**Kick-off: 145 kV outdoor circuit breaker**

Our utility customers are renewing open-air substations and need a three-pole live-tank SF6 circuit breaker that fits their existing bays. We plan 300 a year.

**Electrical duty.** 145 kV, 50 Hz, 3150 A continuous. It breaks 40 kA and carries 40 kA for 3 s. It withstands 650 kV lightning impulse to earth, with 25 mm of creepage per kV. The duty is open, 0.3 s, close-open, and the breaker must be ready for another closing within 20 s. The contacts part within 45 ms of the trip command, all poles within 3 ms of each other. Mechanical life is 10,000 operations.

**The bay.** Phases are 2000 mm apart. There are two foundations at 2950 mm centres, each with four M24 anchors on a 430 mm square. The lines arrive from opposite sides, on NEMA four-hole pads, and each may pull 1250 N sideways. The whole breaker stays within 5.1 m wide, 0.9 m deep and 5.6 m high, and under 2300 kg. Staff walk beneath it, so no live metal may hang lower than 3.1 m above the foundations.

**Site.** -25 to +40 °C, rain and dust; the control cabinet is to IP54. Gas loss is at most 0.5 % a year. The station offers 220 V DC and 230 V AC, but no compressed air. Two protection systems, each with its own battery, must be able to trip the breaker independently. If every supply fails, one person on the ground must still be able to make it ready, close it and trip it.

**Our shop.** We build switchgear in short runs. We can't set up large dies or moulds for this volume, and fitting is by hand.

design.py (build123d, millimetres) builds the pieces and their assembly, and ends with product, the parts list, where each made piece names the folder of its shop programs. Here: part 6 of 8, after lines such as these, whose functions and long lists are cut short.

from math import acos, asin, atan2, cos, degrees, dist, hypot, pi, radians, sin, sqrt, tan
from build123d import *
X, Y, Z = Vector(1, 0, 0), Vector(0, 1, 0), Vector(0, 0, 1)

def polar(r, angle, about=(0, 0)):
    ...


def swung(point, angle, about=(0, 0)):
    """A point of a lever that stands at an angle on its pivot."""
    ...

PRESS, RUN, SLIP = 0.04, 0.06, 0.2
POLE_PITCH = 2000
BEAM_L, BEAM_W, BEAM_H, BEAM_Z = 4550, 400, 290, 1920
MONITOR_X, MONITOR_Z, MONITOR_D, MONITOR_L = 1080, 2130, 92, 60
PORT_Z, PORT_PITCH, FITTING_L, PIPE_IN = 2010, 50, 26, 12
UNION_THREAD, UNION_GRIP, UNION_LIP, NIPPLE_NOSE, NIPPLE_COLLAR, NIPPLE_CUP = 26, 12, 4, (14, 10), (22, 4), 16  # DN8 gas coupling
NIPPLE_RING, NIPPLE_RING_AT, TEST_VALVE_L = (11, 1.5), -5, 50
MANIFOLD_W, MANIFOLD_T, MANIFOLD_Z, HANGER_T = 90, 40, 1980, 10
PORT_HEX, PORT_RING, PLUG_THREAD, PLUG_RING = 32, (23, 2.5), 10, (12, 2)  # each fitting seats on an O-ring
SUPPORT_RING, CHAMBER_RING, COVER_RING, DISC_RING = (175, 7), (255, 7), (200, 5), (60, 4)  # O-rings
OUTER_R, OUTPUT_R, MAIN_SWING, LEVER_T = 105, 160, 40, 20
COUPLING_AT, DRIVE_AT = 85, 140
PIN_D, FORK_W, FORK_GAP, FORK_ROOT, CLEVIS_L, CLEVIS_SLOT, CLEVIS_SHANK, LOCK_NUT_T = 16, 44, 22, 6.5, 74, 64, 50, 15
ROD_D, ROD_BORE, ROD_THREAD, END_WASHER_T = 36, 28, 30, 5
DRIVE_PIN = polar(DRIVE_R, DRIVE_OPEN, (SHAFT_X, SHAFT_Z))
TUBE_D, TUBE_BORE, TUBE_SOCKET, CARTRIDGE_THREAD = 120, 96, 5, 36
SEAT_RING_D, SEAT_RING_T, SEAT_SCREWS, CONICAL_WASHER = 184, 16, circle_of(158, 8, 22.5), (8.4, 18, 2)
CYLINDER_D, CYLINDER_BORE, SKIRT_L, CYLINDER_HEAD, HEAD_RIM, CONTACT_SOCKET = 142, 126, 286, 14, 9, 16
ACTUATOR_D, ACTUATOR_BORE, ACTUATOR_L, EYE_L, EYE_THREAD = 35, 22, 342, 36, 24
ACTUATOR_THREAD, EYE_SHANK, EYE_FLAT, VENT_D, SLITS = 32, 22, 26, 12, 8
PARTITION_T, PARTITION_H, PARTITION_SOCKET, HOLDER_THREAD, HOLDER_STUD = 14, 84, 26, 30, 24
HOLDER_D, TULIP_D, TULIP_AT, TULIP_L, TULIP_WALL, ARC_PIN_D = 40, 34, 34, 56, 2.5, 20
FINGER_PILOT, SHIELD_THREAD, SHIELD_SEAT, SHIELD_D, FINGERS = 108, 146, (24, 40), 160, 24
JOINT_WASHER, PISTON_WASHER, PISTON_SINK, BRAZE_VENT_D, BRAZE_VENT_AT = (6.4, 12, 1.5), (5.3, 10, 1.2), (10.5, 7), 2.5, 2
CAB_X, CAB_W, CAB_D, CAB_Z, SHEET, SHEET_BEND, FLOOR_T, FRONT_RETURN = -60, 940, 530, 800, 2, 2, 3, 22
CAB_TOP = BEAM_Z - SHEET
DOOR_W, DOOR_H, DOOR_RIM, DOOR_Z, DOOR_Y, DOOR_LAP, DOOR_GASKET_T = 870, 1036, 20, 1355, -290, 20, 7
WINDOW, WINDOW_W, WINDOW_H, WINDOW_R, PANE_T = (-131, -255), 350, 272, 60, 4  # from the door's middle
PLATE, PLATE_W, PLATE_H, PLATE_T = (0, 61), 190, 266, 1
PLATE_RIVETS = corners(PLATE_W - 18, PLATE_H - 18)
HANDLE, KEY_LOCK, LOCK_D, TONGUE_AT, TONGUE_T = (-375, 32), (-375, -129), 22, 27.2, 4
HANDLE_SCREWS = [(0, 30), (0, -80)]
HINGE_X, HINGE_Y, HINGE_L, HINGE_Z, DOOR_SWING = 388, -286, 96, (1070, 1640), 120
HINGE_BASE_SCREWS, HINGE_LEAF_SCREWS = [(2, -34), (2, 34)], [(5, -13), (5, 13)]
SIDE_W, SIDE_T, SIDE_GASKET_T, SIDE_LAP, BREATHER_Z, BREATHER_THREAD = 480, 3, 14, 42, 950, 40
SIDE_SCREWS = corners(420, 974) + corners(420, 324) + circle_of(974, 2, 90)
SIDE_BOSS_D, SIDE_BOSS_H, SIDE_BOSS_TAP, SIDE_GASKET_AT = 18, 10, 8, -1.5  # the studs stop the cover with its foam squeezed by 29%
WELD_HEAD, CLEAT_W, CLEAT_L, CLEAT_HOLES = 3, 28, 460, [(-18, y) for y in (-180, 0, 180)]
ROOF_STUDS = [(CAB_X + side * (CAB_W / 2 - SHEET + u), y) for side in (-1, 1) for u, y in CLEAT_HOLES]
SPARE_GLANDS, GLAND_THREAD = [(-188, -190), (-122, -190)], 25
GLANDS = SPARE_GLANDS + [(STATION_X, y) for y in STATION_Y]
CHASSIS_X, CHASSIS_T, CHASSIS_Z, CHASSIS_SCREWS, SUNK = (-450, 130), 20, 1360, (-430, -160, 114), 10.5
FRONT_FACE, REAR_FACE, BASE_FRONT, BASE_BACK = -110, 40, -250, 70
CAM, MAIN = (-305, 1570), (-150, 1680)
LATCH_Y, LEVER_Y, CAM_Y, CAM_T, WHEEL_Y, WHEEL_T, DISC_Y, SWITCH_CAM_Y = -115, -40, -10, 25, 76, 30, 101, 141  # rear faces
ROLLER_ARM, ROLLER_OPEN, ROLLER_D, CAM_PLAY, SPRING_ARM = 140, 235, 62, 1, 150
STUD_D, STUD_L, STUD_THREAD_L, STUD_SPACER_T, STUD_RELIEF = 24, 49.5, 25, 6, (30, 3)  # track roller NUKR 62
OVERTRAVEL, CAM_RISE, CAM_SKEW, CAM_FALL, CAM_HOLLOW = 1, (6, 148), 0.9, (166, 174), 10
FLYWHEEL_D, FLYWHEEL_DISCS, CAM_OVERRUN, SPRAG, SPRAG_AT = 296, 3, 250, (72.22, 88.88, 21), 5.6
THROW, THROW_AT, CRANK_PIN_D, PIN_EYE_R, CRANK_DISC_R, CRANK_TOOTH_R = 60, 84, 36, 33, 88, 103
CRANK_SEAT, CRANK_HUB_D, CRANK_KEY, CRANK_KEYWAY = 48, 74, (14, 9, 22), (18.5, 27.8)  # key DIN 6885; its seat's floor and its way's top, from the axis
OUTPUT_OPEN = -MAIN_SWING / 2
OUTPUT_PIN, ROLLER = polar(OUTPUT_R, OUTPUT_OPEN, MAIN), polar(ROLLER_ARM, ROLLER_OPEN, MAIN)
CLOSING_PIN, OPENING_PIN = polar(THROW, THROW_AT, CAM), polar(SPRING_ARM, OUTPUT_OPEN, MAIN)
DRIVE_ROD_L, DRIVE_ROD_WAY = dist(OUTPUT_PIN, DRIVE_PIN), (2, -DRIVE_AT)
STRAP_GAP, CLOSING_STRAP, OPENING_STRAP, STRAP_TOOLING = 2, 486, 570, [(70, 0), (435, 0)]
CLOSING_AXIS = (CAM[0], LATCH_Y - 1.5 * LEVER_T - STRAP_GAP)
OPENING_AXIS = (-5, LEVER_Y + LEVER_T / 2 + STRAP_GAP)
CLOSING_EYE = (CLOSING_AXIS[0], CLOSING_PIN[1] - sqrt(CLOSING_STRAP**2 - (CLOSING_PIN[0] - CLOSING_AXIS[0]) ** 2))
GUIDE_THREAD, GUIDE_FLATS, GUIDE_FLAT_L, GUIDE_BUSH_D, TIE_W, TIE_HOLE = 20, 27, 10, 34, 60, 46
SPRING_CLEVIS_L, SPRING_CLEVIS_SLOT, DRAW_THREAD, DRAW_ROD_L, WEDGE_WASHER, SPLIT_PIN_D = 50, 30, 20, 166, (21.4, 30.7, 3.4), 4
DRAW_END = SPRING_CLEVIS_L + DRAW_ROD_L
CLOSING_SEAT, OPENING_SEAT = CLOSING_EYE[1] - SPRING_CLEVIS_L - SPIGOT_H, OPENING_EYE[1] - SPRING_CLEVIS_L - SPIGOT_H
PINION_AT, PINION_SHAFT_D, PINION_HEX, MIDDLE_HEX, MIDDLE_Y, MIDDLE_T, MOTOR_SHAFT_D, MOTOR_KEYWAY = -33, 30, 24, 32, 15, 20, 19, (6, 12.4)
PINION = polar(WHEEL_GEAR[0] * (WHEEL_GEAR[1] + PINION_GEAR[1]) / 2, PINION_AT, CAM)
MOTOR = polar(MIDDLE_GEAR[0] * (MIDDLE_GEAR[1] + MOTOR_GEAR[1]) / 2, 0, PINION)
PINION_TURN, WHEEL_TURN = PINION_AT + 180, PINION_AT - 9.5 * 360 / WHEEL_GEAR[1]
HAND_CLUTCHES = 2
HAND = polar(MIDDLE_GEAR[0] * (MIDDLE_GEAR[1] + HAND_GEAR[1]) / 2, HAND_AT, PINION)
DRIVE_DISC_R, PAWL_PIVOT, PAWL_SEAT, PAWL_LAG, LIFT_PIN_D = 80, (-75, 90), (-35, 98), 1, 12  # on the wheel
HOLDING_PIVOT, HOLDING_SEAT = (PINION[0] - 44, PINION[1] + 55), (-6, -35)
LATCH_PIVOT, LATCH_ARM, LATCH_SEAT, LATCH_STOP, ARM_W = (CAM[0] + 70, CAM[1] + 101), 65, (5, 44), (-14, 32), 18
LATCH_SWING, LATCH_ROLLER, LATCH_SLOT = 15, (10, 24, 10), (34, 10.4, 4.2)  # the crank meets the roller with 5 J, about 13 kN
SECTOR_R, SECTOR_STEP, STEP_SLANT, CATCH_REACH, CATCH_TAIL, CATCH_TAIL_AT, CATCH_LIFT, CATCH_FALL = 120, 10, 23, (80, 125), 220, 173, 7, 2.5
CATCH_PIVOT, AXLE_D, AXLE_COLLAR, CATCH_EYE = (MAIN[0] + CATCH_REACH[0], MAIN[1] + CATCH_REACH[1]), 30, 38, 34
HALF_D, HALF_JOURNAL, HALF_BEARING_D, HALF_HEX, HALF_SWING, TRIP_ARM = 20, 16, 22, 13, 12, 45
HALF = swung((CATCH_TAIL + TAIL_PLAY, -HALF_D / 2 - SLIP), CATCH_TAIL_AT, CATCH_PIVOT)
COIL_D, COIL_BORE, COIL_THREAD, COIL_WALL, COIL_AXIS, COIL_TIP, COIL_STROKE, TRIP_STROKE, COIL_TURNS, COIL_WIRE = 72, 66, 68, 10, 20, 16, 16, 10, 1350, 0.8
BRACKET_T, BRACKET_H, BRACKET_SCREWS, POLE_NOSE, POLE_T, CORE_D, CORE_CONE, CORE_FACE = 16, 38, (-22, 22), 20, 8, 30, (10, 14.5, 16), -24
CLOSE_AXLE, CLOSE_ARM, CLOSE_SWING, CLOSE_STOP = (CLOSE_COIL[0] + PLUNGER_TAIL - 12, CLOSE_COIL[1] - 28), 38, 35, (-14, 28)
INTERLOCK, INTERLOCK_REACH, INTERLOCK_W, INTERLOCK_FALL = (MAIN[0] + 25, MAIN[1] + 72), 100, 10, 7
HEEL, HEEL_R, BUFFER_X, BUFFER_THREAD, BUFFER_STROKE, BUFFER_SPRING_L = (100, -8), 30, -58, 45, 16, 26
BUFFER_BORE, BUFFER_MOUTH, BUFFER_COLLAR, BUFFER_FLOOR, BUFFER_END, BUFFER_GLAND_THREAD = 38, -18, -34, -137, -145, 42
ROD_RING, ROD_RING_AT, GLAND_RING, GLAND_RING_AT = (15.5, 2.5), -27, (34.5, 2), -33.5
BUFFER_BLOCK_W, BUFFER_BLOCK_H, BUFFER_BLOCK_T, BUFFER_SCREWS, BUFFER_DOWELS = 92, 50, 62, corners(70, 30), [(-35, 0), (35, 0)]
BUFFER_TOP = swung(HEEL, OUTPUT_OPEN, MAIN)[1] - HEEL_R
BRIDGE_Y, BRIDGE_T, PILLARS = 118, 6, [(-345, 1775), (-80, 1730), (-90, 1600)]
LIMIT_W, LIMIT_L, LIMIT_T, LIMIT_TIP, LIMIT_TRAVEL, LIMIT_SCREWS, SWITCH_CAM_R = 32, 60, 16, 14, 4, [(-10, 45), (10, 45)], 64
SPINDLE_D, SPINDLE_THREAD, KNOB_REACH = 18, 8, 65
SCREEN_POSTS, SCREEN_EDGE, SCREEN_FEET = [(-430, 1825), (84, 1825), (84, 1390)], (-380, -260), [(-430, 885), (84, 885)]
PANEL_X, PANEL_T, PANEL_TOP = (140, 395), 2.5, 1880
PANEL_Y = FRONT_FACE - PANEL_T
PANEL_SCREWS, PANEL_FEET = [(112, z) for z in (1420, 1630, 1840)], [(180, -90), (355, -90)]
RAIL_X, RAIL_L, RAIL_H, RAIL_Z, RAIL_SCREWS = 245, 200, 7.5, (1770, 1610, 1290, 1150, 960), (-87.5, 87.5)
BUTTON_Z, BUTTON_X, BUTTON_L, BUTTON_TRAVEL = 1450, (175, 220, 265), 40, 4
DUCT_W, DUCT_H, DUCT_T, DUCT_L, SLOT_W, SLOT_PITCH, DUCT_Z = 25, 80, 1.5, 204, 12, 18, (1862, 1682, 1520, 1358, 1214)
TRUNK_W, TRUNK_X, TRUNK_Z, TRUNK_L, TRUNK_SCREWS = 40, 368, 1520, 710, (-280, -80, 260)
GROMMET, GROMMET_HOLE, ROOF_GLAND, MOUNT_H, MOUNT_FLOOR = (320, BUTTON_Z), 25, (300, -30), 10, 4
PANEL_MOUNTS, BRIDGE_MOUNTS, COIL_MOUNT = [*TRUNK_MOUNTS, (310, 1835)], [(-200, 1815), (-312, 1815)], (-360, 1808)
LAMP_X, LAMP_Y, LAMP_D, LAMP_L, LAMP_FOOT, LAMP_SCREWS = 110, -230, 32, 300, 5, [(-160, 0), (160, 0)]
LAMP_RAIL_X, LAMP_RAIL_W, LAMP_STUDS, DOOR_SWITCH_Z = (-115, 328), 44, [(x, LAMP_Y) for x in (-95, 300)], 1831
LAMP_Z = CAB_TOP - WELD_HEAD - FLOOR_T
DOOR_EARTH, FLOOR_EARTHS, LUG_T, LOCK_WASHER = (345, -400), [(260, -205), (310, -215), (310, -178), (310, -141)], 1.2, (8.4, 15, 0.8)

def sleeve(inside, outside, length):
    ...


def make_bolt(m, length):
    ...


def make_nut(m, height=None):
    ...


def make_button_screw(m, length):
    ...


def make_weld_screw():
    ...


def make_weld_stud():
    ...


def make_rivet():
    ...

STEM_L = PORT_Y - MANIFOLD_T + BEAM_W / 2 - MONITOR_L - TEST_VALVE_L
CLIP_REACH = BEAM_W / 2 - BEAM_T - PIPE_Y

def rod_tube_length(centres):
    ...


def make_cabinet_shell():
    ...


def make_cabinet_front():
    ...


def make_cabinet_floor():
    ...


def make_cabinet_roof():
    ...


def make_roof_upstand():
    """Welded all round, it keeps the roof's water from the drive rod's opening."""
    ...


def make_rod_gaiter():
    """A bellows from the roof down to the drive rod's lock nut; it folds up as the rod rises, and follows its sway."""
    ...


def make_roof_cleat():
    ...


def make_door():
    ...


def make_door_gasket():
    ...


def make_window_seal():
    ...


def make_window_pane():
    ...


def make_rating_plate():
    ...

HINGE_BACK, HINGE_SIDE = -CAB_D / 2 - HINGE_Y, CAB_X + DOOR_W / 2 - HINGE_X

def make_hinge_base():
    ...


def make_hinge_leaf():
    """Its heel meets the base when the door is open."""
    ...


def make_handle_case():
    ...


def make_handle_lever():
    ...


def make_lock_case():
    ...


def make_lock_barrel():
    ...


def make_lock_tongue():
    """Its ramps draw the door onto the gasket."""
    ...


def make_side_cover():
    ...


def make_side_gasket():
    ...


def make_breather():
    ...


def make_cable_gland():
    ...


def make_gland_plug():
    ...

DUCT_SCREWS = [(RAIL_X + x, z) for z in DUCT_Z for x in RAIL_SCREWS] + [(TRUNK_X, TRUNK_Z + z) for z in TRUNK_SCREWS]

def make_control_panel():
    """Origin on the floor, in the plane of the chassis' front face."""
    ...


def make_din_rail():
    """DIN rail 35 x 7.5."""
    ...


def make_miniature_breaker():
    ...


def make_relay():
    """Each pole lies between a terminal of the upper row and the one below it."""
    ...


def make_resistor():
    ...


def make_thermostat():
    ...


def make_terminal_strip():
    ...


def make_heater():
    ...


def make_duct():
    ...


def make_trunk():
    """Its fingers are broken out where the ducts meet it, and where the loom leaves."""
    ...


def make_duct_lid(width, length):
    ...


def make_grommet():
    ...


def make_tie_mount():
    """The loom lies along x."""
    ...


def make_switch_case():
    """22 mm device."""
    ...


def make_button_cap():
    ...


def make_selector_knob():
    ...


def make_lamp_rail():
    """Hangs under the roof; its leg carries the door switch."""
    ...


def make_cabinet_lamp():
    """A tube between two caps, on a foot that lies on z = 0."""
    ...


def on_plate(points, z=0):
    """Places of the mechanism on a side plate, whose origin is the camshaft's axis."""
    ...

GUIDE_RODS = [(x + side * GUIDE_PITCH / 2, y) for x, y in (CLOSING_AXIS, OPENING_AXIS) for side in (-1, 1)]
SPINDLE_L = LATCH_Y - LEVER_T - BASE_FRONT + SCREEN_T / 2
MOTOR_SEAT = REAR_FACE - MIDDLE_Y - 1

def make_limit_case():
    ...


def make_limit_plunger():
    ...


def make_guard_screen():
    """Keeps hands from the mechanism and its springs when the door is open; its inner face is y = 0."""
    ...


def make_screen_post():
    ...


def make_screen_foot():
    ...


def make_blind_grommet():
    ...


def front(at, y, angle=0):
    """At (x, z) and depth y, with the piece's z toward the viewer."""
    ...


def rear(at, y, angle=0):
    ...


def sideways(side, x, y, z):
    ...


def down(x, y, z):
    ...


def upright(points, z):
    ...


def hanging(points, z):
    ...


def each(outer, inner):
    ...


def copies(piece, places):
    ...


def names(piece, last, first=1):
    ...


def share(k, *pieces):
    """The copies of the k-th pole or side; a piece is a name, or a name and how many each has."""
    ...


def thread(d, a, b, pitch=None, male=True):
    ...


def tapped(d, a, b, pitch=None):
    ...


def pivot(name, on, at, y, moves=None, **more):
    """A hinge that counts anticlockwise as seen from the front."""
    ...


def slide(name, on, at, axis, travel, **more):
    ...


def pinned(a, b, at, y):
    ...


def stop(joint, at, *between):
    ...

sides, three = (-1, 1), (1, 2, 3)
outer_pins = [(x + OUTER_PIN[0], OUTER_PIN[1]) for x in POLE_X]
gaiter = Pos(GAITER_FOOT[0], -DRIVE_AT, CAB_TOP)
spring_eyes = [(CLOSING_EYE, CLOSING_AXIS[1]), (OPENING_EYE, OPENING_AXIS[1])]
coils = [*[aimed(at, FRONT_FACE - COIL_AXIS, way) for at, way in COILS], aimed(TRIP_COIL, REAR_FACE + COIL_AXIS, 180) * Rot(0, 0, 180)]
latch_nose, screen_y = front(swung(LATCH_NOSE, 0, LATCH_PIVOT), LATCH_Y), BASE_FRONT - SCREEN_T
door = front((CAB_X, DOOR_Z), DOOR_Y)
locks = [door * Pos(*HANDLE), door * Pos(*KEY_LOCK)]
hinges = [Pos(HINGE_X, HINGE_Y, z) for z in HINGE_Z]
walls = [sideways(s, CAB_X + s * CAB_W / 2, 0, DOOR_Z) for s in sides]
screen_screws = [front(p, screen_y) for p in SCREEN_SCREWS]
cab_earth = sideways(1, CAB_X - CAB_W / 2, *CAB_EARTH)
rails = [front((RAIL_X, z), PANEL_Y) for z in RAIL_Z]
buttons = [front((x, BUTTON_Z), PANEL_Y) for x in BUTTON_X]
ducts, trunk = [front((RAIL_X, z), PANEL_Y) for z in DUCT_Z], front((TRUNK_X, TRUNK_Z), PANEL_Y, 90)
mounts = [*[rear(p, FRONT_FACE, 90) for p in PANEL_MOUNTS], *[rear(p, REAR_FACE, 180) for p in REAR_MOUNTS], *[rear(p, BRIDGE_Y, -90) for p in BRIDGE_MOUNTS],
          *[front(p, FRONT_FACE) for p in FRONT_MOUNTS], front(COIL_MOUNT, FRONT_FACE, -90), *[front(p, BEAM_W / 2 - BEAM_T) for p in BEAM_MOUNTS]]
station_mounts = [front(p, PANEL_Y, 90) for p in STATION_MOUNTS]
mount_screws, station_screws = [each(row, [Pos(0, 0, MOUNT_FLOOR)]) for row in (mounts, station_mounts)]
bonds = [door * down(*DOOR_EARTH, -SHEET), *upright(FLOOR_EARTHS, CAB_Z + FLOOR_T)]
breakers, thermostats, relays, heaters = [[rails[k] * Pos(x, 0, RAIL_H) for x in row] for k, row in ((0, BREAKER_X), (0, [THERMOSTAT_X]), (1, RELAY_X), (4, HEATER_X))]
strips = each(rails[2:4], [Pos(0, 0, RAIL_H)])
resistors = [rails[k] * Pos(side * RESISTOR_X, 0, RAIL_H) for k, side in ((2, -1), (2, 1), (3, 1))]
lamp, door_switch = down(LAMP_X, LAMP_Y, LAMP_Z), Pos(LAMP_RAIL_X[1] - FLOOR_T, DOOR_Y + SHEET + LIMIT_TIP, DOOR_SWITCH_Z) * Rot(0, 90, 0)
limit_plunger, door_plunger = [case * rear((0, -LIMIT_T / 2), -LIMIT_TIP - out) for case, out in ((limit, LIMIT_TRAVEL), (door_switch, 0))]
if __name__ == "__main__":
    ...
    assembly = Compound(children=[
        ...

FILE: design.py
        *copies(make_screen_post(), [front(p, FRONT_FACE) for p in SCREEN_POSTS]),  # Screen post
        *copies(make_screen_foot(), [Pos(x, BASE_FRONT, CAB_Z + FLOOR_T) for x, _ in SCREEN_FEET]),  # Screen foot
        Pos(0, BASE_FRONT, 0) * make_guard_screen(),  # Guard screen-1
        *copies(make_button_screw(6, 16), each(screen_screws, [Pos(0, 0, 2)])),  # Screen screw
        front(HAND, screen_y) * make_blind_grommet(),  # Blind grommet-1

        Pos(CAB_X, 0, CAB_Z) * make_cabinet_shell(),  # Cabinet shell-1
        Pos(CAB_X, -CAB_D / 2, CAB_Z) * make_cabinet_front(),  # Cabinet front-1
        Pos(CAB_X, 0, CAB_Z) * make_cabinet_floor(),  # Cabinet floor-1
        Pos(CAB_X, 0, BEAM_Z) * make_cabinet_roof(),  # Cabinet roof-1
        Pos(*DRIVE_ROD_WAY, BEAM_Z) * make_roof_upstand(),  # Roof upstand-1
        gaiter * make_rod_gaiter(),  # Rod gaiter-1
        *copies(make_roof_cleat(), [Pos(CAB_X, 0, CAB_TOP - WELD_HEAD) * Rot(0, 0, a) * Pos(CAB_W / 2 - SHEET, 0, 0) for a in (180, 0)]),  # Roof cleat
        *copies(make_side_gasket(), each(walls, [Pos(0, 0, SIDE_GASKET_AT)])),  # Side gasket
        *copies(make_side_cover(), each(walls, [Pos(0, 0, SIDE_BOSS_H)])),  # Side cover
        *copies(make_weld_stud(), each(walls, upright(SIDE_SCREWS, 0))),  # Weld stud
        *copies(make_button_screw(6, 10), each(walls, upright(SIDE_SCREWS, SIDE_BOSS_H + SIDE_T))),  # Side cover screw
        *copies(make_weld_screw(), [*hanging(ROOF_STUDS, CAB_TOP), *bonds, *hanging(LAMP_STUDS, CAB_TOP)]),  # Weld screw
        *copies(make_nut(8), [*hanging(ROOF_STUDS, CAB_TOP - WELD_HEAD - FLOOR_T), *upright(PANEL_FEET, CAB_Z + FLOOR_T + PANEL_T),
                              *hanging(LAMP_STUDS, LAMP_Z)]),  # Cabinet nut
        *copies(sleeve(*LOCK_WASHER), each(bonds, [Pos(0, 0, WELD_HEAD + LUG_T)])),  # Earth lock washer
        *copies(make_nut(8), each(bonds, [Pos(0, 0, WELD_HEAD + LUG_T + LOCK_WASHER[2])])),  # Bonding nut
        *copies(make_breather(), each(walls, [Pos(0, BREATHER_Z - DOOR_Z, SIDE_BOSS_H + SIDE_T)])),  # Breather
        *copies(make_nut(BREATHER_THREAD, 7), each(walls, [down(0, BREATHER_Z - DOOR_Z, SIDE_BOSS_H)])),  # Breather nut
        *copies(make_cable_gland(), [*hanging(GLANDS, CAB_Z), Pos(*ROOF_GLAND, BEAM_Z)]),  # Cable gland
        *copies(make_gland_plug(), hanging(GLANDS, CAB_Z)),  # Gland plug
        *copies(make_nut(GLAND_THREAD, 5), [*upright(GLANDS, CAB_Z + FLOOR_T), down(*ROOF_GLAND, CAB_TOP)]),  # Gland nut
        cab_earth * Pos(0, 0, SHEET) * make_bolt(12, 60),  # Cabinet earth bolt-1
        front((CAB_X, DOOR_Z), -CAB_D / 2) * make_door_gasket(),  # Door gasket-1
        door * make_door(),  # Door-1
        door * Pos(*WINDOW) * make_window_seal(),  # Window seal-1
        door * Pos(*WINDOW, -PANE_T) * make_window_pane(),  # Window pane-1
        door * Pos(*PLATE) * make_rating_plate(),  # Rating plate-1
        *copies(make_rivet(), each([door * Pos(*PLATE)], upright(PLATE_RIVETS, PLATE_T))),  # Rivet
        *copies(make_hinge_base(), hinges),  # Hinge base
        *copies(make_hinge_leaf(), hinges),  # Hinge leaf
        *copies(make_button_screw(5, 10), each(hinges, [rear(p, HINGE_BACK + SHEET) for p in HINGE_BASE_SCREWS])),  # Hinge base screw
        *copies(make_button_screw(5, 8), each(hinges, [sideways(-1, HINGE_SIDE - SHEET, *p) for p in HINGE_LEAF_SCREWS])),  # Hinge leaf screw
        locks[0] * make_handle_case(),  # Handle case-1
        locks[0] * make_handle_lever(),  # Handle lever-1
        *copies(make_button_screw(5, 8), each(locks[:1], hanging(HANDLE_SCREWS, -SHEET))),  # Handle screw
        locks[1] * make_lock_case(),  # Lock case-1
        locks[1] * make_lock_barrel(),  # Lock barrel-1
        *copies(make_lock_tongue(), each(locks, [Pos(0, 0, -TONGUE_AT - TONGUE_T)])),  # Lock tongue
        *copies(make_button_screw(5, 8), each(locks, [down(0, 0, -TONGUE_AT - TONGUE_T)])),  # Tongue screw

        Pos(0, FRONT_FACE, CAB_Z + FLOOR_T) * make_control_panel(),  # Control panel-1
        *copies(make_button_screw(8, 16), [front(p, PANEL_Y) for p in PANEL_SCREWS]),  # Panel screw
        *copies(make_button_screw(8, 16), hanging(PANEL_FEET, CAB_Z)),  # Panel foot screw
        *copies(make_din_rail(), rails),  # DIN rail
        *copies(make_button_screw(4, 8), each(rails, [Pos(x, 0, 1) for x in RAIL_SCREWS])),  # Rail screw
        *copies(make_miniature_breaker(), breakers),  # Miniature breaker
        *copies(make_thermostat(), thermostats),  # Thermostat
        relays[0] * make_relay(),  # Motor contactor-1
        *copies(make_relay(), relays[1:]),  # Control relay
        *copies(make_resistor(), resistors),  # Series resistor
        *copies(make_terminal_strip(), strips),  # Terminal strip
        *copies(make_heater(), heaters),  # Heater
        *copies(make_duct(), ducts),  # Duct
        *copies(make_duct_lid(DUCT_W, DUCT_L), ducts),  # Duct lid
        trunk * make_trunk(),  # Trunk-1
        trunk * make_duct_lid(TRUNK_W, TRUNK_L),  # Trunk lid-1
        *copies(make_button_screw(4, 8), [front(p, PANEL_Y - DUCT_T) for p in DUCT_SCREWS]),  # Duct screw
        front(GROMMET, PANEL_Y) * make_grommet(),  # Grommet-1
        *copies(make_tie_mount(), mounts + station_mounts),  # Tie mount
        *copies(make_button_screw(5, 8), mount_screws[:len(PANEL_MOUNTS)] + station_screws),  # Short mount screw
        *copies(make_button_screw(5, 10), mount_screws[len(PANEL_MOUNTS):]),  # Mount screw
        buttons[0] * make_switch_case(),  # Selector-1
        buttons[0] * make_selector_knob(),  # Selector knob-1
        buttons[1] * make_switch_case(),  # Close button-1
        buttons[1] * make_button_cap(),  # Close button cap-1
        buttons[2] * make_switch_case(),  # Trip button-1
        buttons[2] * make_button_cap(),  # Trip button cap-1
        *copies(make_nut(22, 5), [*each(buttons, [down(0, 0, -PANEL_T)]), locks[1] * down(0, 0, -SHEET)]),  # Ring nut
        Pos(0, LAMP_Y, LAMP_Z + FLOOR_T) * make_lamp_rail(),  # Lamp rail-1
        lamp * make_cabinet_lamp(),  # Cabinet lamp-1
        *copies(make_button_screw(5, 10), each([lamp], upright(LAMP_SCREWS, LAMP_FOOT))),  # Lamp screw
        door_switch * make_limit_case(),  # Door switch case-1
        door_plunger * make_limit_plunger(),  # Door switch plunger-1
    ])

    zinc, light, alloy, silver = "#b4b6b8 zinc steel", "#c6c7c1 paint", "#dedede aluminium", "silver"
    made = [
        ("mild steel S235", zinc, ["Foot plate", "Leg", "Gusset", "Head plate", "Beam", "Leg saddle", "Middle saddle", "End frame", "End cover",
                                   "Manifold hanger", "Outer bottom cover", "Left bottom cover", "Right bottom cover"]),
        ("structural steel S355", "zinc steel", ["Front plate", "Rear plate", "Top plate", "Base plate", "Bridge", "Buffer block", "Spring plate",
                                                 "Closing strap", "Opening strap", "End washer", "Guide tie", "Flywheel disc", "Switch cam"]),
        ("structural steel S355", "grey paint", ["Coupling rod", "Drive rod"]),
        ("free-cutting steel 11SMnPb30", "zinc steel", ["Lever spacer", "Shaft spacer", "Stud spacer", "Catch sleeve", "Pivot spacer", "Flywheel spacer",
                                                        "Spring post", "Pillar", "Screen post", "Trip spindle", "Close axle", "Close spacer", "Coil pole",
                                                        "Trip coil pole", "Coil case"]),
        ("free-cutting steel 11SMnPb30", "nickel", ["Coil plunger"]),
        ("copper winding", "copper", ["Coil winding"]),
        ("steel C45", "zinc steel", ["Clevis", "Double clevis", "Spring clevis", "Close lever", "Interlock cam"]),
        ("steel C45", "chrome", ["Guide rod"]),
        ("alloy steel 42CrMo4", "zinc steel", ["Outer lever", "Transition lever", "Output lever"]),
        ("alloy steel 42CrMo4", "blackened steel", ["Inner lever", "Rod eye", "Camshaft", "Main shaft", "Pinion shaft", "Hand pinion",
                                                    "Charging wheel", "Charging pinion", "Middle gear", "Motor pinion", "Closing latch", "Buffer case", "Buffer head"]),
        ("alloy steel 42CrMo4", "chrome", ["Buffer plunger"]),
        ("alloy steel 42CrMo4", "steel", ["Buffer sleeve"]),
        ("case-hardening steel 16MnCr5", "blackened steel", ["Closing cam", "Crank disc", "Drive disc", "Main lever", "Trip catch", "Catch axle", "Half shaft",
                                                             "Drive pawl", "Holding pawl", "Ratchet", "Crank pin", "Pivot pin", "Lifting pin", "Closing interlock",
                                                             "Backstop hub", "Backstop ring", "Hand shaft"]),
        ("bearing steel 100Cr6", "steel", ["Latch roller"]),
        ("stainless steel 17-4PH", "stainless steel", ["Outer pole shaft", "Middle pole shaft", "Clevis pin"]),
        ("stainless steel 304", "stainless steel", ["Seal gland", "Actuating rod", "Check valve plate", "Relief valve plate", "Monitor stem", "Lock tongue",
                                                    "Push rod", "Buffer valve"]),
        ("stainless steel 304", light, ["Cabinet shell", "Cabinet front", "Cabinet floor", "Cabinet roof", "Roof upstand", "Roof cleat", "Screen foot", "Side cover", "Door"]),
        ("galvanised steel DX51D", "zinc steel", ["Control panel", "Lamp rail"]),
        ("steel DC01", "black paint", ["Indicator plate"]),
        ("steel DC01", "yellow paint", ["Charged flag"]),
        ("steel DC01", "white paint", ["Position flag"]),
        ("spring steel", "#a02020 paint", ["Closing spring"]),
        ("spring steel", "#208040 paint", ["Opening spring"]),
        ("spring steel", "steel", ["Return spring", "Catch spring", "Relief spring", "Coil spring", "Buffer spring"]),
        ("aluminium A356", alloy, ["Crank housing", "Housing cover", "Support flange", "Chamber flange", "Head flange"]),
        ("aluminium 6061-T6", alloy, ["Lower terminal", "Upper terminal", "Disc guard", "Manifold", "Support foot", "Support tube", "Contact shield",
                                      "Contact seat", "Carrier tube", "Carrier flange", "Coil bracket"]),
        ("aluminium 6061-T6", silver, ["Piston", "Puffer cylinder", "Cylinder head"]),
        ("aluminium 5052-H32", alloy, ["Rating plate"]),
        ("copper CuCr1Zr", silver, ["Moving contact", "Finger ring"]),
        ("copper CuCr1Zr", "copper", ["Tulip holder", "Arcing pin"]),
        ("aluminium 7075-T6", "aluminium", ["Partition", "Rod fork", "Trip lever"]),
        ("tungsten-copper contact", "#8a7468 steel", ["Arcing tulip", "Arcing tip"]),
        ("bronze CuSn12", "bronze", ["Wheel bush", "Strap bush", "Buffer gland"]),
        ("copper", "copper", ["Left gas pipe", "Middle gas pipe", "Right gas pipe"]),
        ("porcelain", "#2e1414 glaze", ["Support porcelain", "Chamber porcelain"]),
        ("cement", "#b0aea8 cement", ["Support cement", "Chamber cement", "Head cement"]),
        ("PTFE", "white plastic", ["Auxiliary nozzle", "Main nozzle"]),
        ("PA6 cast", "white plastic", ["Coil bobbin"]),
        ("PET", "clear", ["Guard screen"]),
        ("pultruded GRP", "#b8b070 plastic", ["Insulating rod"]),
        ("rubber EPDM", "black rubber", ["Window seal"]),
        ("foam", "black rubber", ["Door gasket", "Side gasket"]),
        ("acrylic", "#101210 plastic", ["Window pane"]),
        ("acrylic", "clear", ["Sight pane"]),
    ]
    pieces = {name: {"folder": name.lower().replace(" ", "_"), "material": material, "finish": finish} for material, finish, kinds in made for name in kinds}
    pieces["Close spindle"] = pieces["Trip spindle"]
    for colour, paint in (("Red", "#8f0f16"), ("Green", "#0f7f1a"), ("Yellow", "#d4ac14")):
        pieces[f"{colour} phase cover"] = {"folder": "phase_cover", "material": "aluminium 5052-H32", "finish": f"{paint} paint"}

    clevis_end, coupling_l, drive_l = CLEVIS_L + CLEVIS_SHANK, rod_tube_length(POLE_PITCH), rod_tube_length(DRIVE_ROD_L)
    for name, threads in {
        "Clevis": [thread(ROD_THREAD, CLEVIS_L, clevis_end, 2)],
        "Double clevis": [thread(ROD_THREAD, s * CLEVIS_L, s * clevis_end, 2) for s in sides],
        "Coupling rod": [tapped(ROD_THREAD, 0, CLEVIS_SHANK, 2), tapped(ROD_THREAD, coupling_l, coupling_l - CLEVIS_SHANK, 2)],
        "Drive rod": [tapped(ROD_THREAD, 0, CLEVIS_SHANK, 2), tapped(ROD_THREAD, drive_l, drive_l - CLEVIS_SHANK, 2)],
        "Monitor stem": [thread(20, 0, -12, 1.5), tapped(20, STEM_L, STEM_L - 18, 1.5)],
        "Manifold": [tapped(20, (0, MONITOR_Z - MANIFOLD_Z, MANIFOLD_T), (0, MONITOR_Z - MANIFOLD_Z, MANIFOLD_T - 14), 1.5)],
        "Rod eye": [thread(EYE_THREAD, EYE_L, EYE_L + EYE_SHANK, 2)],
        "Actuating rod": [tapped(EYE_THREAD, 0, EYE_SHANK + 4, 2), thread(ACTUATOR_THREAD, ACTUATOR_L - PARTITION_SOCKET, ACTUATOR_L, 1.5)],
        "Partition": [tapped(ACTUATOR_THREAD, 0, PARTITION_SOCKET, 1.5), thread(HOLDER_THREAD, PARTITION_H + CYLINDER_HEAD - 3, PARTITION_H + CYLINDER_HEAD + HOLDER_STUD, 1.5)],
        "Tulip holder": [tapped(HOLDER_THREAD, 0, TULIP_AT - 9, 1.5), thread(HOLDER_D, 0, TULIP_AT + 8, 1.5)],
        "Auxiliary nozzle": [tapped(HOLDER_D, 0, TULIP_AT + 9, 1.5)],
        "Contact seat": [thread(SHIELD_THREAD, *SHIELD_SEAT[::-1], 2)],
        "Contact shield": [tapped(SHIELD_THREAD, *SHIELD_SEAT[::-1], 2)],
        "Spring clevis": [thread(DRAW_THREAD, SPRING_CLEVIS_L + CHASSIS_T, DRAW_END)],
        "Guide rod": [thread(GUIDE_THREAD, 0, CHASSIS_T - 1, 1.5)],
        "Base plate": [tapped(GUIDE_THREAD, (*p, 0), (*p, CHASSIS_T), 1.5) for p in GUIDE_RODS],
        "Pillar": [thread(10, 0, -16)],
        "Screen post": [thread(8, 0, -16)],
        "Front plate": [tapped(8, a, b) for a, b in zip(on_plate(SCREEN_POSTS), on_plate(SCREEN_POSTS, CHASSIS_T))],
        **dict.fromkeys(("Half shaft", "Close axle"), [tapped(SPINDLE_THREAD, LEVER_T - LATCH_Y - SLIP, LEVER_T - LATCH_Y - 16)]),
        "Trip spindle": [thread(SPINDLE_THREAD, 0, -14), thread(SPINDLE_THREAD, SPINDLE_L, SPINDLE_L + 10)],
        "Coil bracket": [tapped(POLE_NOSE, 0, BRACKET_T, 1.5)],
        **dict.fromkeys(("Coil pole", "Trip coil pole"), [thread(POLE_NOSE, 0, BRACKET_T, 1.5), thread(COIL_THREAD, 0, -POLE_T, 1.5)]),
        "Coil case": [tapped(COIL_THREAD, -2, -POLE_T - 1, 1.5)],
        "Buffer case": [thread(BUFFER_THREAD, BUFFER_COLLAR - BUFFER_BLOCK_H + 5, BUFFER_END, 1.5), tapped(BUFFER_GLAND_THREAD, BUFFER_MOUTH, BUFFER_MOUTH - 9, 1.5)],
        "Buffer gland": [thread(BUFFER_GLAND_THREAD, BUFFER_MOUTH, BUFFER_MOUTH - 9, 1.5)],
        "Rear plate": [tapped(10, a, b) for a, b in zip(on_plate(PILLARS), on_plate(PILLARS, CHASSIS_T))],
    }.items():
        pieces[name]["threads"] = threads

    for standard, kinds in {
        "ISO4017 M20x70": ["Pole bolt"],
        "ISO4017 M16x80": ["Middle flange bolt"], "ISO4017 M16x55": ["Leg bolt", "Base flange bolt", "Top flange bolt"],
        "ISO4017 M16x40": ["Hanger bolt", "Tie bolt"], "ISO4017 M12x60": ["Cabinet earth bolt"], "ISO4017 M12x35": ["Earth bolt"], "ISO4017 M12x25": ["End bolt"],
        "ISO4017 M10x35": ["Cover bolt"], "ISO4017 M8x25": ["Motor bolt"], "ISO4017 M6x16": ["Small end bolt"],
        "ISO4762 M10x80": ["Buffer screw"], "ISO4762 M10x30": ["Chassis screw", "Backstop screw"], "ISO4762 M10x20": ["Bridge screw"], "ISO4762 M8x50": ["Manifold screw"],
        "ISO4762 M8x45": ["Guard screw"], "ISO4762 M6x50": ["Coil screw"], "ISO4762 M5x12": ["Auxiliary switch screw"],
        "ISO4762 M4x20": ["Limit switch screw"], "ISO7380 M8x16": ["Panel screw", "Panel foot screw"], "ISO7380 M8x12": ["End cover screw"],
        "ISO7380 M6x16": ["Pipe clip screw", "Screen screw"], "ISO7380 M6x12": ["Indicator screw", "Buffer valve screw"],
        "ISO7380 M6x10": ["Bottom cover screw", "Side cover screw"], "ISO7380 M5x10": ["Flag screw", "Hinge base screw", "Mount screw", "Lamp screw"],
        "ISO7380 M5x8": ["Hinge leaf screw", "Handle screw", "Tongue screw", "Short mount screw"], "ISO7380 M4x8": ["Rail screw", "Duct screw"],
        "ISO10642 M5x16": ["Gland screw"], "ISO10642 M5x12": ["Phase cover screw"],
        "ISO4026 M4x4": ["Rod set screw", "Holder set screw"], "ISO4026 M6x6": ["Partition set screw", "Shield set screw"],
        "ISO4026 M6x10": ["Ratchet screw"], "RIVET 3x3": ["Rivet"], "DIN6799 12": ["Pin clip"], "DIN6799 6": ["Push rod clip"],
        "ISO2338 10x40": ["Latch stop", "Buffer dowel", "Rod pin"], "ISO2338 10x24": ["Flange dowel", "Chassis dowel"],
        "ISO2338 8x24": ["Cover dowel"], "ISO2338 6x60": ["Spring guide"],
        "ISO4032 M20": ["Pole nut", "Draw nut"], "ISO4032 M16": ["Frame nut"], "ISO4032 M12": ["Earth nut", "Lifting pin nut"], "ISO4032 M8": ["Cabinet nut", "Bonding nut"],
        "ISO4035 M30x2": ["Lock nut"], "ISO4035 M24x1.5": ["Roller nut"],
        "ISO7089 M20": ["Pole washer"], "ISO7089 M16": ["Frame washer", "Flange washer"], "ISO7089 M12": ["Earth washer"],
        "ORING %gx%g" % SUPPORT_RING: ["Support seal"], "ORING %gx%g" % CHAMBER_RING: ["Chamber seal"],
        "ORING %gx%g" % COVER_RING: ["Cover seal"], "ORING %gx%g" % DISC_RING: ["Disc seal"],
        "ORING %gx%g" % ROD_RING: ["Buffer rod seal"], "ORING %gx%g" % GLAND_RING: ["Buffer gland seal"],
        "ORING %gx%g" % PORT_RING: ["Port seal", "Hanger seal"], "ORING %gx%g" % PLUG_RING: ["Plug seal"], "ORING %gx%g" % NIPPLE_RING: ["Nipple seal"],
    }.items():
        pieces.update({name: {"bought": standard} for name in kinds})

    # Fasteners in the weather are galvanised, the small ones stainless
    for finish, kinds in ((zinc, ["Pole bolt", "Leg bolt", "Hanger bolt", "Base flange bolt", "Middle flange bolt", "Top flange bolt"]),
                          ("stainless steel", ["Earth bolt", "Cabinet earth bolt", "Guard screw", "End cover screw", "Bottom cover screw", "Phase cover screw",
                                               "Pipe clip screw", "Panel foot screw", "Side cover screw"])):
        for name in kinds:
            pieces[name]["finish"] = finish

    def unit(what, *parts):
        """A bought unit; each part is its name, material, finish, grams and threads."""
        for name, material, finish, grams, *threads in parts:
            pieces[name] = {"bought": what, "material": material, "finish": finish, "grams": grams, **({"threads": threads} if threads else {})}

    spindle, collar = tapped(5, -TONGUE_AT - TONGUE_T, 12 - TONGUE_AT - TONGUE_T), thread(22, 0, -12, 1.5)
    unit("eye bolt DIN 580 M16", ("Eye bolt", "steel", zinc, 300, thread(16, 0, -27)))
    unit("SF6 filling valve DN8 with cap, M20 x 1.5", ("Filling valve", "brass", "brass", 330, thread(20, 0, -12, 1.5)))
    unit("self-sealing SF6 coupling DN8, M20 x 1.5 to M26 x 1.5",
         ("Gas coupling", "brass", "brass", 150, thread(20, 0, -12, 1.5), thread(UNION_THREAD, 11, FITTING_L, 1.5)))
    unit("solder nipple DN8 for 10 mm tube", ("Pipe nipple", "brass", "brass", 33))
    unit("union nut M26 x 1.5", ("Union nut", "brass", "brass", 70, tapped(UNION_THREAD, -UNION_GRIP, NIPPLE_COLLAR[1], 1.5)))
    unit("SF6 shut-off valve for a density monitor, with capped test port, M20 x 1.5",
         ("Test valve", "stainless steel", "stainless steel", 390, thread(20, 0, -12, 1.5), tapped(20, TEST_VALVE_L, TEST_VALVE_L - 18, 1.5)))
    unit("screw plug M20 x 1.5 with O-ring groove", ("Blanking plug", "stainless steel", "stainless steel", 55, thread(20, 0, -12, 1.5)))
    unit("screw plug M10 x 1 with O-ring groove", ("Manifold plug", "stainless steel", "stainless steel", 15, thread(PLUG_THREAD, 0, -8, 1)))
    unit("SF6 density monitor to 0.9 MPa with one alarm and two lockout contacts 220 V 1 A", ("Density monitor", "stainless steel", "#141414 paint", 1100, thread(20, 0, -16, 1.5)))
    unit("pipe clip 10 mm with M6 insert", ("Pipe clip", "PA6", "black plastic", 18, tapped(6, (0, CLIP_REACH, 0), (0, CLIP_REACH - 12, 0))))
    unit("support washer 30 x 40 x 2.5", ("Support washer", "steel", "steel", 11))
    unit("spring-loaded V-ring pack 40 x 56 x 12", ("Shaft seal", "rubber EPDM", "black rubber", 20))
    unit("PTFE-lined wrapped bush 16 x 18 x 20", ("Pin bush", "bronze", "bronze", 8))
    unit("PTFE-lined wrapped bush 20 x 23 x 20", ("Hand bush", "bronze", "bronze", 15))
    unit("PTFE-lined wrapped bush 30 x 34 x 20", ("Guide bush", "bronze", "bronze", 30))
    pieces["Catch bush"] = pieces["Guide bush"]
    unit("PTFE-lined wrapped bush 35 x 39 x 20", ("Rod bush", "bronze", "bronze", 35))
    unit("rupture disc DN50, 1.1 MPa", ("Rupture disc", "stainless steel", "stainless steel", 55))
    unit("silvered louvre contact band 12 mm, 2000 A", ("Contact band", "beryllium copper", silver, 15))
    unit("garter spring 4 x 0.8, 60 N at 110 across", ("Garter spring", "stainless spring steel 301", "stainless steel", 15))
    unit("PTFE guide strip 9 x 1.5", ("Guide ring", "PTFE", "#6a5a48 plastic", 14))
    unit("molecular sieve cartridge 34 x 320, M36 x 1.5", ("Adsorbent cartridge", "stainless steel", "stainless steel", 420, thread(CARTRIDGE_THREAD, 0, 13, 1.5)))
    unit("shoulder screw ISO 7379 6 x 6, M5", ("Valve pin", "steel", "blackened steel", 5, thread(5, 0, -9.5)))
    unit("shoulder screw ISO 7379 6 x 30, M5", ("Relief pin", "steel", "blackened steel", 11, thread(5, 0, -9.5)))
    for kind in ("Cam", "Main"):
        unit("cylindrical roller bearing NJ 210", (f"{kind} bearing outer ring", "steel", "steel", 340), (f"{kind} bearing inner ring", "steel", "steel", 160))
    unit("sealed drawn cup needle bearing HK 1620, 16 x 22 x 20", ("Needle bearing", "steel", "steel", 18))
    unit("cylindrical roller bearing NJ 208", ("Pole bearing outer ring", "steel", "steel", 250), ("Pole bearing inner ring", "steel", "steel", 130))
    for kind in ("Cover", "Small"):
        unit("cylindrical roller bearing NJ 206", (f"{kind} bearing outer ring", "steel", "steel", 140), (f"{kind} bearing inner ring", "steel", "steel", 65))
    unit("sprag cage freewheel 72.22 x 88.88 x 21, 1279 N m", ("Sprag cage", "steel", "steel", 185))
    unit("drawn cup roller clutch with bearings HFL 3030, 30 x 37 x 30, 90 N m", ("Roller clutch", "steel", "steel", 51))
    unit("stud track roller NUKR 62", ("Roller stud", "steel", "steel", 400, thread(STUD_D, STUD_L - STUD_THREAD_L, STUD_L, 1.5)), ("Cam roller", "steel", "steel", 400))
    unit("hardened dowel pin ISO 8734 10 x 20", ("Roller pin", "bearing steel 100Cr6", "steel", 12))
    for m, length, t, grams, kinds in ((8, 30, CONICAL_WASHER[2], 20, ["Carrier screw"]), (5, 55, PISTON_WASHER[2], 10, ["Piston screw"]),
                                       (6, 20, JOINT_WASHER[2], 7.5, ["Contact screw", "Finger ring screw", "Arcing pin screw"])):
        for name in kinds:
            unit(f"socket screw M{m} x {length} with captive conical spring washer", (name, "steel", "blackened steel", grams, thread(m, 0, t - length)))
    unit("parallel key DIN 6885 A %g x %g x %g" % CRANK_KEY, ("Crank key", "steel", "steel", 19))
    unit("split pin ISO 1234 4 x 28", ("Split pin", "steel", "zinc steel", 2.7))
    unit("pair of wedge-locking washers M20", ("Wedge washer", "steel", "zinc steel", 9))
    unit("slotted lock ring M45 x 1.5", ("Buffer nut", "steel", "blackened steel", 70, tapped(BUFFER_THREAD, 0, 10, 1.5)))
    unit("red one-wing knob 65 with M8 insert", ("Trip knob", "PA6", "#b01818 plastic", 18, tapped(SPINDLE_THREAD, 0, 14)))
    unit("green one-wing knob 65 with M8 insert", ("Close knob", "PA6", "#18802c plastic", 18, tapped(SPINDLE_THREAD, 0, 14)))
    unit("circlip DIN 471 52 x 2", ("Valve circlip", "spring steel", "blackened steel", 11))
    unit("serrated lock washer DIN 6798 A8", ("Earth lock washer", "stainless steel", "stainless steel", 0.8))
    unit("sealing plug 13 for a cable gland", ("Gland plug", "PA6", "grey plastic", 4))
    unit("blind grommet 32", ("Blind grommet", "rubber EPDM", "black rubber", 7))
    unit("DC motor 220 V 750 W with right-angle gearbox 36:1 and output freewheel, 83 rpm, 77 N m", ("Motor case", "steel", "#3c4a58 paint", 10500),
         ("Motor shaft", "steel", "steel", 215, tapped(6, MOTOR_SEAT + MIDDLE_T + 2 - SLIP, MOTOR_SEAT + 4)))
    unit("large washer ISO 7094 M6", ("Large washer", "steel", "zinc steel", 5))
    unit("rotary auxiliary switch, 12 contacts, 220 V DC 10 A", ("Auxiliary switch case", "PBT", "#5a4636 plastic", 420), ("Auxiliary switch rotor", "PBT", "black plastic", 30))
    unit("plunger limit switch 1 NO 1 NC, 220 V DC 6 A", ("Limit switch case", "PBT", "black plastic", 55), ("Limit switch plunger", "steel", "steel", 10))
    unit("plunger door switch 1 NC, 230 V 6 A", ("Door switch case", "PBT", "black plastic", 55), ("Door switch plunger", "steel", "steel", 10))
    unit("LED cabinet lamp 230 V 5 W, class II", ("Cabinet lamp", "PC", "white plastic", 190))
    unit("snap-in pulse counter 220 V DC 2 W", ("Counter", "ABS", "#d8c070 plastic", 60))
    unit("projection weld screw DIN 34817 M8 x 25", ("Weld screw", "stainless steel 304", "stainless steel", 15, thread(8, WELD_HEAD, WELD_HEAD + 25)))
    unit("weld stud 18 x 10 with inside thread M6", ("Weld stud", "stainless steel 304", "stainless steel", 18, tapped(6, SIDE_BOSS_H, SIDE_BOSS_H - SIDE_BOSS_TAP)))
    unit("breather M40 x 1.5 with filter", ("Breather", "PA6", light, 55, thread(BREATHER_THREAD, 0, -14, 1.5)))
    unit("lock nut M40 x 1.5", ("Breather nut", "PA6", "grey plastic", 6, tapped(BREATHER_THREAD, 0, 7, 1.5)))
    unit("cable gland M25 x 1.5", ("Cable gland", "brass", "nickel", 70, thread(GLAND_THREAD, 0, -10, 1.5)))
    unit("lock nut M25 x 1.5", ("Gland nut", "brass", "nickel", 11, tapped(GLAND_THREAD, 0, 5, 1.5)))
    unit("ring nut M22 x 1.5", ("Ring nut", "zinc", "zinc", 8, tapped(22, 0, 5, 1.5)))
    unit("screw-on cabinet hinge 96 mm with stop at 120 degrees",
         ("Hinge base", "stainless steel", "stainless steel", 290, *[tapped(5, (u, HINGE_BACK, v), (u, HINGE_BACK - 10, v)) for u, v in HINGE_BASE_SCREWS]),
         ("Hinge leaf", "stainless steel", "stainless steel", 110, *[tapped(5, (HINGE_SIDE, u, v), (HINGE_SIDE + 8, u, v)) for u, v in HINGE_LEAF_SCREWS]))
    unit("quarter-turn lever handle with detents", ("Handle case", "PA6", "black plastic", 110, *[tapped(5, (*p, 0), (*p, 8)) for p in HANDLE_SCREWS]),
         ("Handle lever", "zinc", "chrome", 190, spindle))
    unit("quarter-turn key lock M22 with detents", ("Lock case", "zinc", "chrome", 60, thread(LOCK_D, 0, -20, 1.5)), ("Lock barrel", "brass", "chrome", 30, spindle))
    unit("slotted DIN rail 35 x 7.5 x 200", ("DIN rail", "steel", "zinc steel", 65))
    unit("two-pole miniature circuit breaker 250 V 6 A, with rail clip", ("Miniature breaker", "PA6", "#e4e4e0 plastic", 240))
    unit("cabinet thermostat 230 V 6 A, with rail clip", ("Thermostat", "PA6", "#d0d0cc plastic", 45))
    unit("contactor 220 V DC 9 A, coil 220 V DC 4 W, with rail clip", ("Motor contactor", "PA6", "#50545a plastic", 290))
    unit("control relay 1 NO 3 NC 6 A, coil 220 V DC 4 W, with rail clip", ("Control relay", "PA6", "#8a8e92 plastic", 280))
    unit("wire-wound pulse resistor 33 ohms, 1 kW for 0.2 s, in a case with rail clip", ("Series resistor", "PA6", "#8a8e92 plastic", 70))
    unit("strip of 24 feed-through terminals 4 mm2, 800 V 32 A, with rail clip", ("Terminal strip", "PA6", "#b8ae96 plastic", 230))
    unit("self-limiting PTC cabinet heater 230 V 50 W with thermal fuse, earth lead and rail clip", ("Heater", "aluminium", "aluminium", 300))
    unit("local/remote selector 22 mm with detents, 220 V DC 6 A", ("Selector", "PA6", "black plastic", 42, collar), ("Selector knob", "PA6", "black plastic", 8))
    unit("green push button 22 mm, 220 V DC 6 A", ("Close button", "PA6", "black plastic", 35, collar), ("Close button cap", "PA6", "#18802c plastic", 5))
    unit("red push button 22 mm, 220 V DC 6 A", ("Trip button", "PA6", "black plastic", 35, collar), ("Trip button cap", "PA6", "#b01818 plastic", 5))
    unit("slotted wiring duct 25 x 80 with lid", ("Duct", "PVC", "#8c9094 plastic", 40), ("Duct lid", "PVC", "#8c9094 plastic", 13))
    unit("slotted wiring duct 40 x 80 with lid", ("Trunk", "PVC", "#8c9094 plastic", 175), ("Trunk lid", "PVC", "#8c9094 plastic", 68))
    unit("rubber bellows with flange for a 36 mm rod, 70 to 220 long", ("Rod gaiter", "rubber EPDM", "black rubber", 60))
    unit("rubber grommet 17 x 25", ("Grommet", "rubber EPDM", "black rubber", 8))
    unit("cable tie saddle for an M5 screw", ("Tie mount", "PA6", "black plastic", 2))
    for name in ("Contact band", "Guide ring", "Valve circlip", "Garter spring"):
        pieces[name]["flexible"] = True

    phases = dict(zip(three, "RST"))
    pole_shafts = dict(zip(three, ["Outer pole shaft-1", "Middle pole shaft-1", "Outer pole shaft-2"]))
    pipes, pipe_clips = ["Left gas pipe-1", "Middle gas pipe-1", "Right gas pipe-1"], names("Pipe clip", 4)
    on_rails = [[*names("Miniature breaker", 3), "Thermostat-1"], ["Motor contactor-1", *names("Control relay", 3)],
                ["Series resistor-1", "Terminal strip-1", "Series resistor-2"], ["Terminal strip-2", "Series resistor-3"], names("Heater", 2)]
    roof_studs, floor_studs = [*names("Weld screw", 6), *names("Weld screw", 13, 12)], names("Weld screw", 11, 8)
    coil_poles, side_studs = dict(zip(three, ["Coil pole-1", *names("Trip coil pole", 2)])), ("Weld stud", len(SIDE_SCREWS))
    pin_holders = [*names("Inner lever", 3), *names("Rod eye", 3), *names("Outer lever", 3), "Output lever-1", "Transition lever-1", "Closing strap-1",
                   "Opening strap-1", "Front plate-1"]

    def pin(*numbers):
        return [name for k in numbers for name in share(k, "Clevis pin", "Pin clip")]

    def end(*numbers):
        return [name for k in numbers for name in share(k, "End washer", "End bolt")]

    def on_front(piece):
        return [f"{piece}-{k}" for k in (1, 2, 4)]

    def under_spring(k):
        return share(k, "Spring plate", "Spring clevis", "Draw nut", "Split pin", "Wedge washer", ("Guide bush", 2), ("Flag screw", 2))

    bodies = {
        "frame": [],
        "door": ["Door-1", "Window seal-1", "Window pane-1", "Rating plate-1", *names("Rivet", 4), *names("Hinge leaf", 2), *names("Hinge leaf screw", 4),
                 "Handle case-1", *names("Handle screw", 2), "Lock case-1", "Ring nut-4", "Weld screw-7", "Earth lock washer-1", "Bonding nut-1"],
        "handle": ["Handle lever-1", "Lock tongue-1", "Tongue screw-1"],
        "key lock": ["Lock barrel-1", "Lock tongue-2", "Tongue screw-2"],
        "motor": ["Motor shaft-1", "Motor pinion-1", "Large washer-2", "Small end bolt-2"],
        "pinion shaft": ["Pinion shaft-1", "Charging pinion-1", "Middle gear-1", "Ratchet-1", "Ratchet screw-1", *names("Small bearing inner ring", 2), *end(6)],
        "hand shaft": ["Hand shaft-1"],
        "hand pinion": ["Hand pinion-1", *names("Roller clutch", HAND_CLUTCHES)],
        "holding pawl": ["Holding pawl-1"],
        "charging wheel": ["Charging wheel-1", "Wheel bush-1", "Pivot pin-3", "Pivot spacer-3", "Spring post-5", "Return spring-5"],
        "drive pawl": ["Drive pawl-1"],
        "camshaft": ["Camshaft-1", "Closing cam-1", "Crank disc-1", "Crank key-1", "Crank pin-1", "Drive disc-1", "Switch cam-1",
                     "Backstop hub-1", "Flywheel spacer-1", *names("Flywheel disc", FLYWHEEL_DISCS), *names("Cam bearing inner ring", 2), *end(5, 7)],
        "closing strap": ["Closing strap-1", "Strap bush-1", "Pin bush-12"],
        "closing spring plate": [*under_spring(1), "Charged flag-1", *pin(12)],
        "closing latch": ["Closing latch-1", "Latch roller-1", "Roller pin-1"],
        "close coil": share(1, "Coil plunger", "Push rod", "Push rod clip"),
        "close knob": ["Close axle-1", "Close lever-1", "Close spindle-1", "Close knob-1"],
        "interlock": ["Closing interlock-1"],
        "limit switch": ["Limit switch plunger-1"],
        "door switch": ["Door switch plunger-1"],
        "main shaft": ["Main shaft-1", "Main lever-1", "Output lever-1", "Roller stud-1", "Stud spacer-1", "Roller nut-1", "Crank pin-2", "Shaft spacer-1",
                       "Pin bush-10", "Auxiliary switch rotor-1", *names("Main bearing inner ring", 2), *end(4, 8), "Cam roller-1", "Interlock cam-1"],
        "opening strap": ["Opening strap-1", "Strap bush-2", "Pin bush-13"],
        "opening spring plate": [*under_spring(2), "Position flag-1", *pin(13)],
        "buffer": ["Buffer plunger-1", "Buffer head-1", "Buffer valve-1", "Large washer-3", "Buffer valve screw-1"],
        "trip catch": ["Trip catch-1", "Catch bush-1"],
        "half shaft": ["Half shaft-1", *names("Trip lever", 2), "Large washer-1", "Small end bolt-1", "Trip spindle-1", "Trip knob-1"],
        "trip coil": share(2, "Coil plunger", "Push rod", "Push rod clip"),
        "second trip coil": share(3, "Coil plunger", "Push rod", "Push rod clip"),
        "selector": ["Selector knob-1"],
        "close button": ["Close button cap-1"],
        "trip button": ["Trip button cap-1"],
        "drive rod": ["Drive rod-1", *names("Clevis", 4, 3), *names("Lock nut", 6, 5), *pin(10, 11)],
        "coupling rod": [*names("Coupling rod", 2), *names("Clevis", 2), "Double clevis-1", *names("Lock nut", 4), *pin(7, 8, 9)],
    }
    lever_y, latch_y, clockwise = LEVER_Y - LEVER_T / 2, LATCH_Y - LEVER_T / 2, {"axis": [0, 1, 0]}
    main_reach, releases = MAIN_SWING + OVERTRAVEL, ("close coil", "trip coil", "second trip coil")
    opening_travel = polar(SPRING_ARM, OUTPUT_OPEN + main_reach, MAIN)[1] - OPENING_PIN[1]
    closing_over = CAM[1] + THROW - CLOSING_STRAP - CLOSING_EYE[1]
    joints = [
        pivot("key lock", "door", swung(KEY_LOCK, 0, (CAB_X, DOOR_Z)), DOOR_Y, range=[0, 90], holds_by=["Lock case-1", "Lock barrel-1"]),
        pivot("handle", "door", swung(HANDLE, 0, (CAB_X, DOOR_Z)), DOOR_Y, range=[0, 90], holds_by=["Handle case-1", "Handle lever-1"]),
        {"name": "door", "type": "hinge", "on": "frame", "moves": "door", "at": [HINGE_X, HINGE_Y, DOOR_Z], "axis": [0, 0, 1], "range": [0, DOOR_SWING],
         "after": {"key lock": 90, "handle": 90}, "holds_by": "hand"},
        pivot("selector", "frame", (BUTTON_X[0], BUTTON_Z), PANEL_Y, range=[-90, 0], holds_by=["Selector-1", "Selector knob-1"]),
        slide("close button", "frame", buttons[1].position, Y, [0, BUTTON_TRAVEL], holds_by="hand"),
        slide("trip button", "frame", buttons[2].position, Y, [0, BUTTON_TRAVEL], holds_by="hand"),
        pivot("motor", "frame", MOTOR, REAR_FACE) | clockwise,
        pivot("pinion shaft", "frame", PINION, lever_y) | clockwise,
        pivot("hand shaft", "frame", HAND, lever_y, holds_by="hand") | clockwise,
        pivot("hand pinion", "frame", HAND, MIDDLE_Y - MIDDLE_T / 2) | clockwise,
        pivot("holding pawl", "frame", HOLDING_PIVOT, latch_y, range=[0, 12]) | clockwise,
        pivot("charging wheel", "frame", CAM, WHEEL_Y - WHEEL_T / 2) | clockwise,
        pivot("drive pawl", "charging wheel", swung(PAWL_PIVOT, WHEEL_TURN, CAM), DISC_Y - LEVER_T / 2, range=[-13, 1]),
        pivot("camshaft", "frame", CAM, lever_y, after={"close coil": COIL_STROKE, "main shaft": main_reach}) | clockwise,
        pivot("closing strap", "camshaft", CLOSING_PIN, CLOSING_AXIS[1]),
        slide("closing spring plate", "frame", (*CLOSING_AXIS, CLOSING_SEAT), Z, [closing_over - 2 * THROW, closing_over]),
        pivot("closing latch", "frame", LATCH_PIVOT, latch_y, range=[0, LATCH_SWING]) | clockwise,
        slide("close coil", "frame", coils[0].position, X, [0, COIL_STROKE]),
        pivot("close knob", "frame", CLOSE_AXLE, FRONT_FACE + CHASSIS_T / 2, range=[0, CLOSE_SWING], holds_by="hand",
              after={"close coil": COIL_STROKE}) | clockwise,  # it drives the plunger before it
        pivot("interlock", "frame", INTERLOCK, latch_y, range=[0, INTERLOCK_FALL]),
        slide("limit switch", "frame", (limit_plunger * Pos(0, 0, LIMIT_TIP + LIMIT_TRAVEL)).position, Z, [0, LIMIT_TRAVEL]),
        slide("door switch", "frame", (door_plunger * Pos(0, 0, LIMIT_TIP)).position, Y, [-LIMIT_TRAVEL, 0]),
        pivot("main shaft", "frame", MAIN, lever_y, range=[0, main_reach], holds_by=["Trip catch-1", "Main lever-1"]),
        pivot("opening strap", "main shaft", OPENING_PIN, OPENING_AXIS[1]),
        slide("opening spring plate", "frame", (*OPENING_AXIS, OPENING_SEAT), Z, [0, opening_travel]),
        slide("buffer", "frame", (BUFFER_X, -DRIVE_AT, BUFFER_TOP), Z, [0, BUFFER_STROKE]),
        pivot("trip catch", "frame", CATCH_PIVOT, lever_y, range=[0, CATCH_LIFT + CATCH_FALL]),
        pivot("half shaft", "frame", HALF, lever_y, range=[0, HALF_SWING], after={"main shaft": MAIN_SWING}),
        slide("trip coil", "frame", coils[1].position, -X, [0, TRIP_STROKE]),
        slide("second trip coil", "frame", coils[2].position, -X, [0, TRIP_STROKE]),
        pivot("drive rod", "main shaft", OUTPUT_PIN, -DRIVE_AT),
        pivot("coupling rod", "crank S", outer_pins[1], -COUPLING_AT),
    ]
    loops = [pinned("closing strap", "closing spring plate", *spring_eyes[0]), pinned("opening strap", "opening spring plate", *spring_eyes[1]),
             pinned("drive rod", "crank S", DRIVE_PIN, -DRIVE_AT), pinned("coupling rod", "crank R", outer_pins[0], -COUPLING_AT),
             pinned("coupling rod", "crank T", outer_pins[2], -COUPLING_AT)]
    stops = [stop("door", DOOR_SWING, "Hinge leaf-1", "Hinge base-1"), stop("buffer", 0, "Buffer head-1", "Buffer gland-1"),
             stop("buffer", BUFFER_STROKE, "Buffer plunger-1", "Buffer gland-1"), stop("close knob", 0, "Close lever-1", "Latch stop-2")]
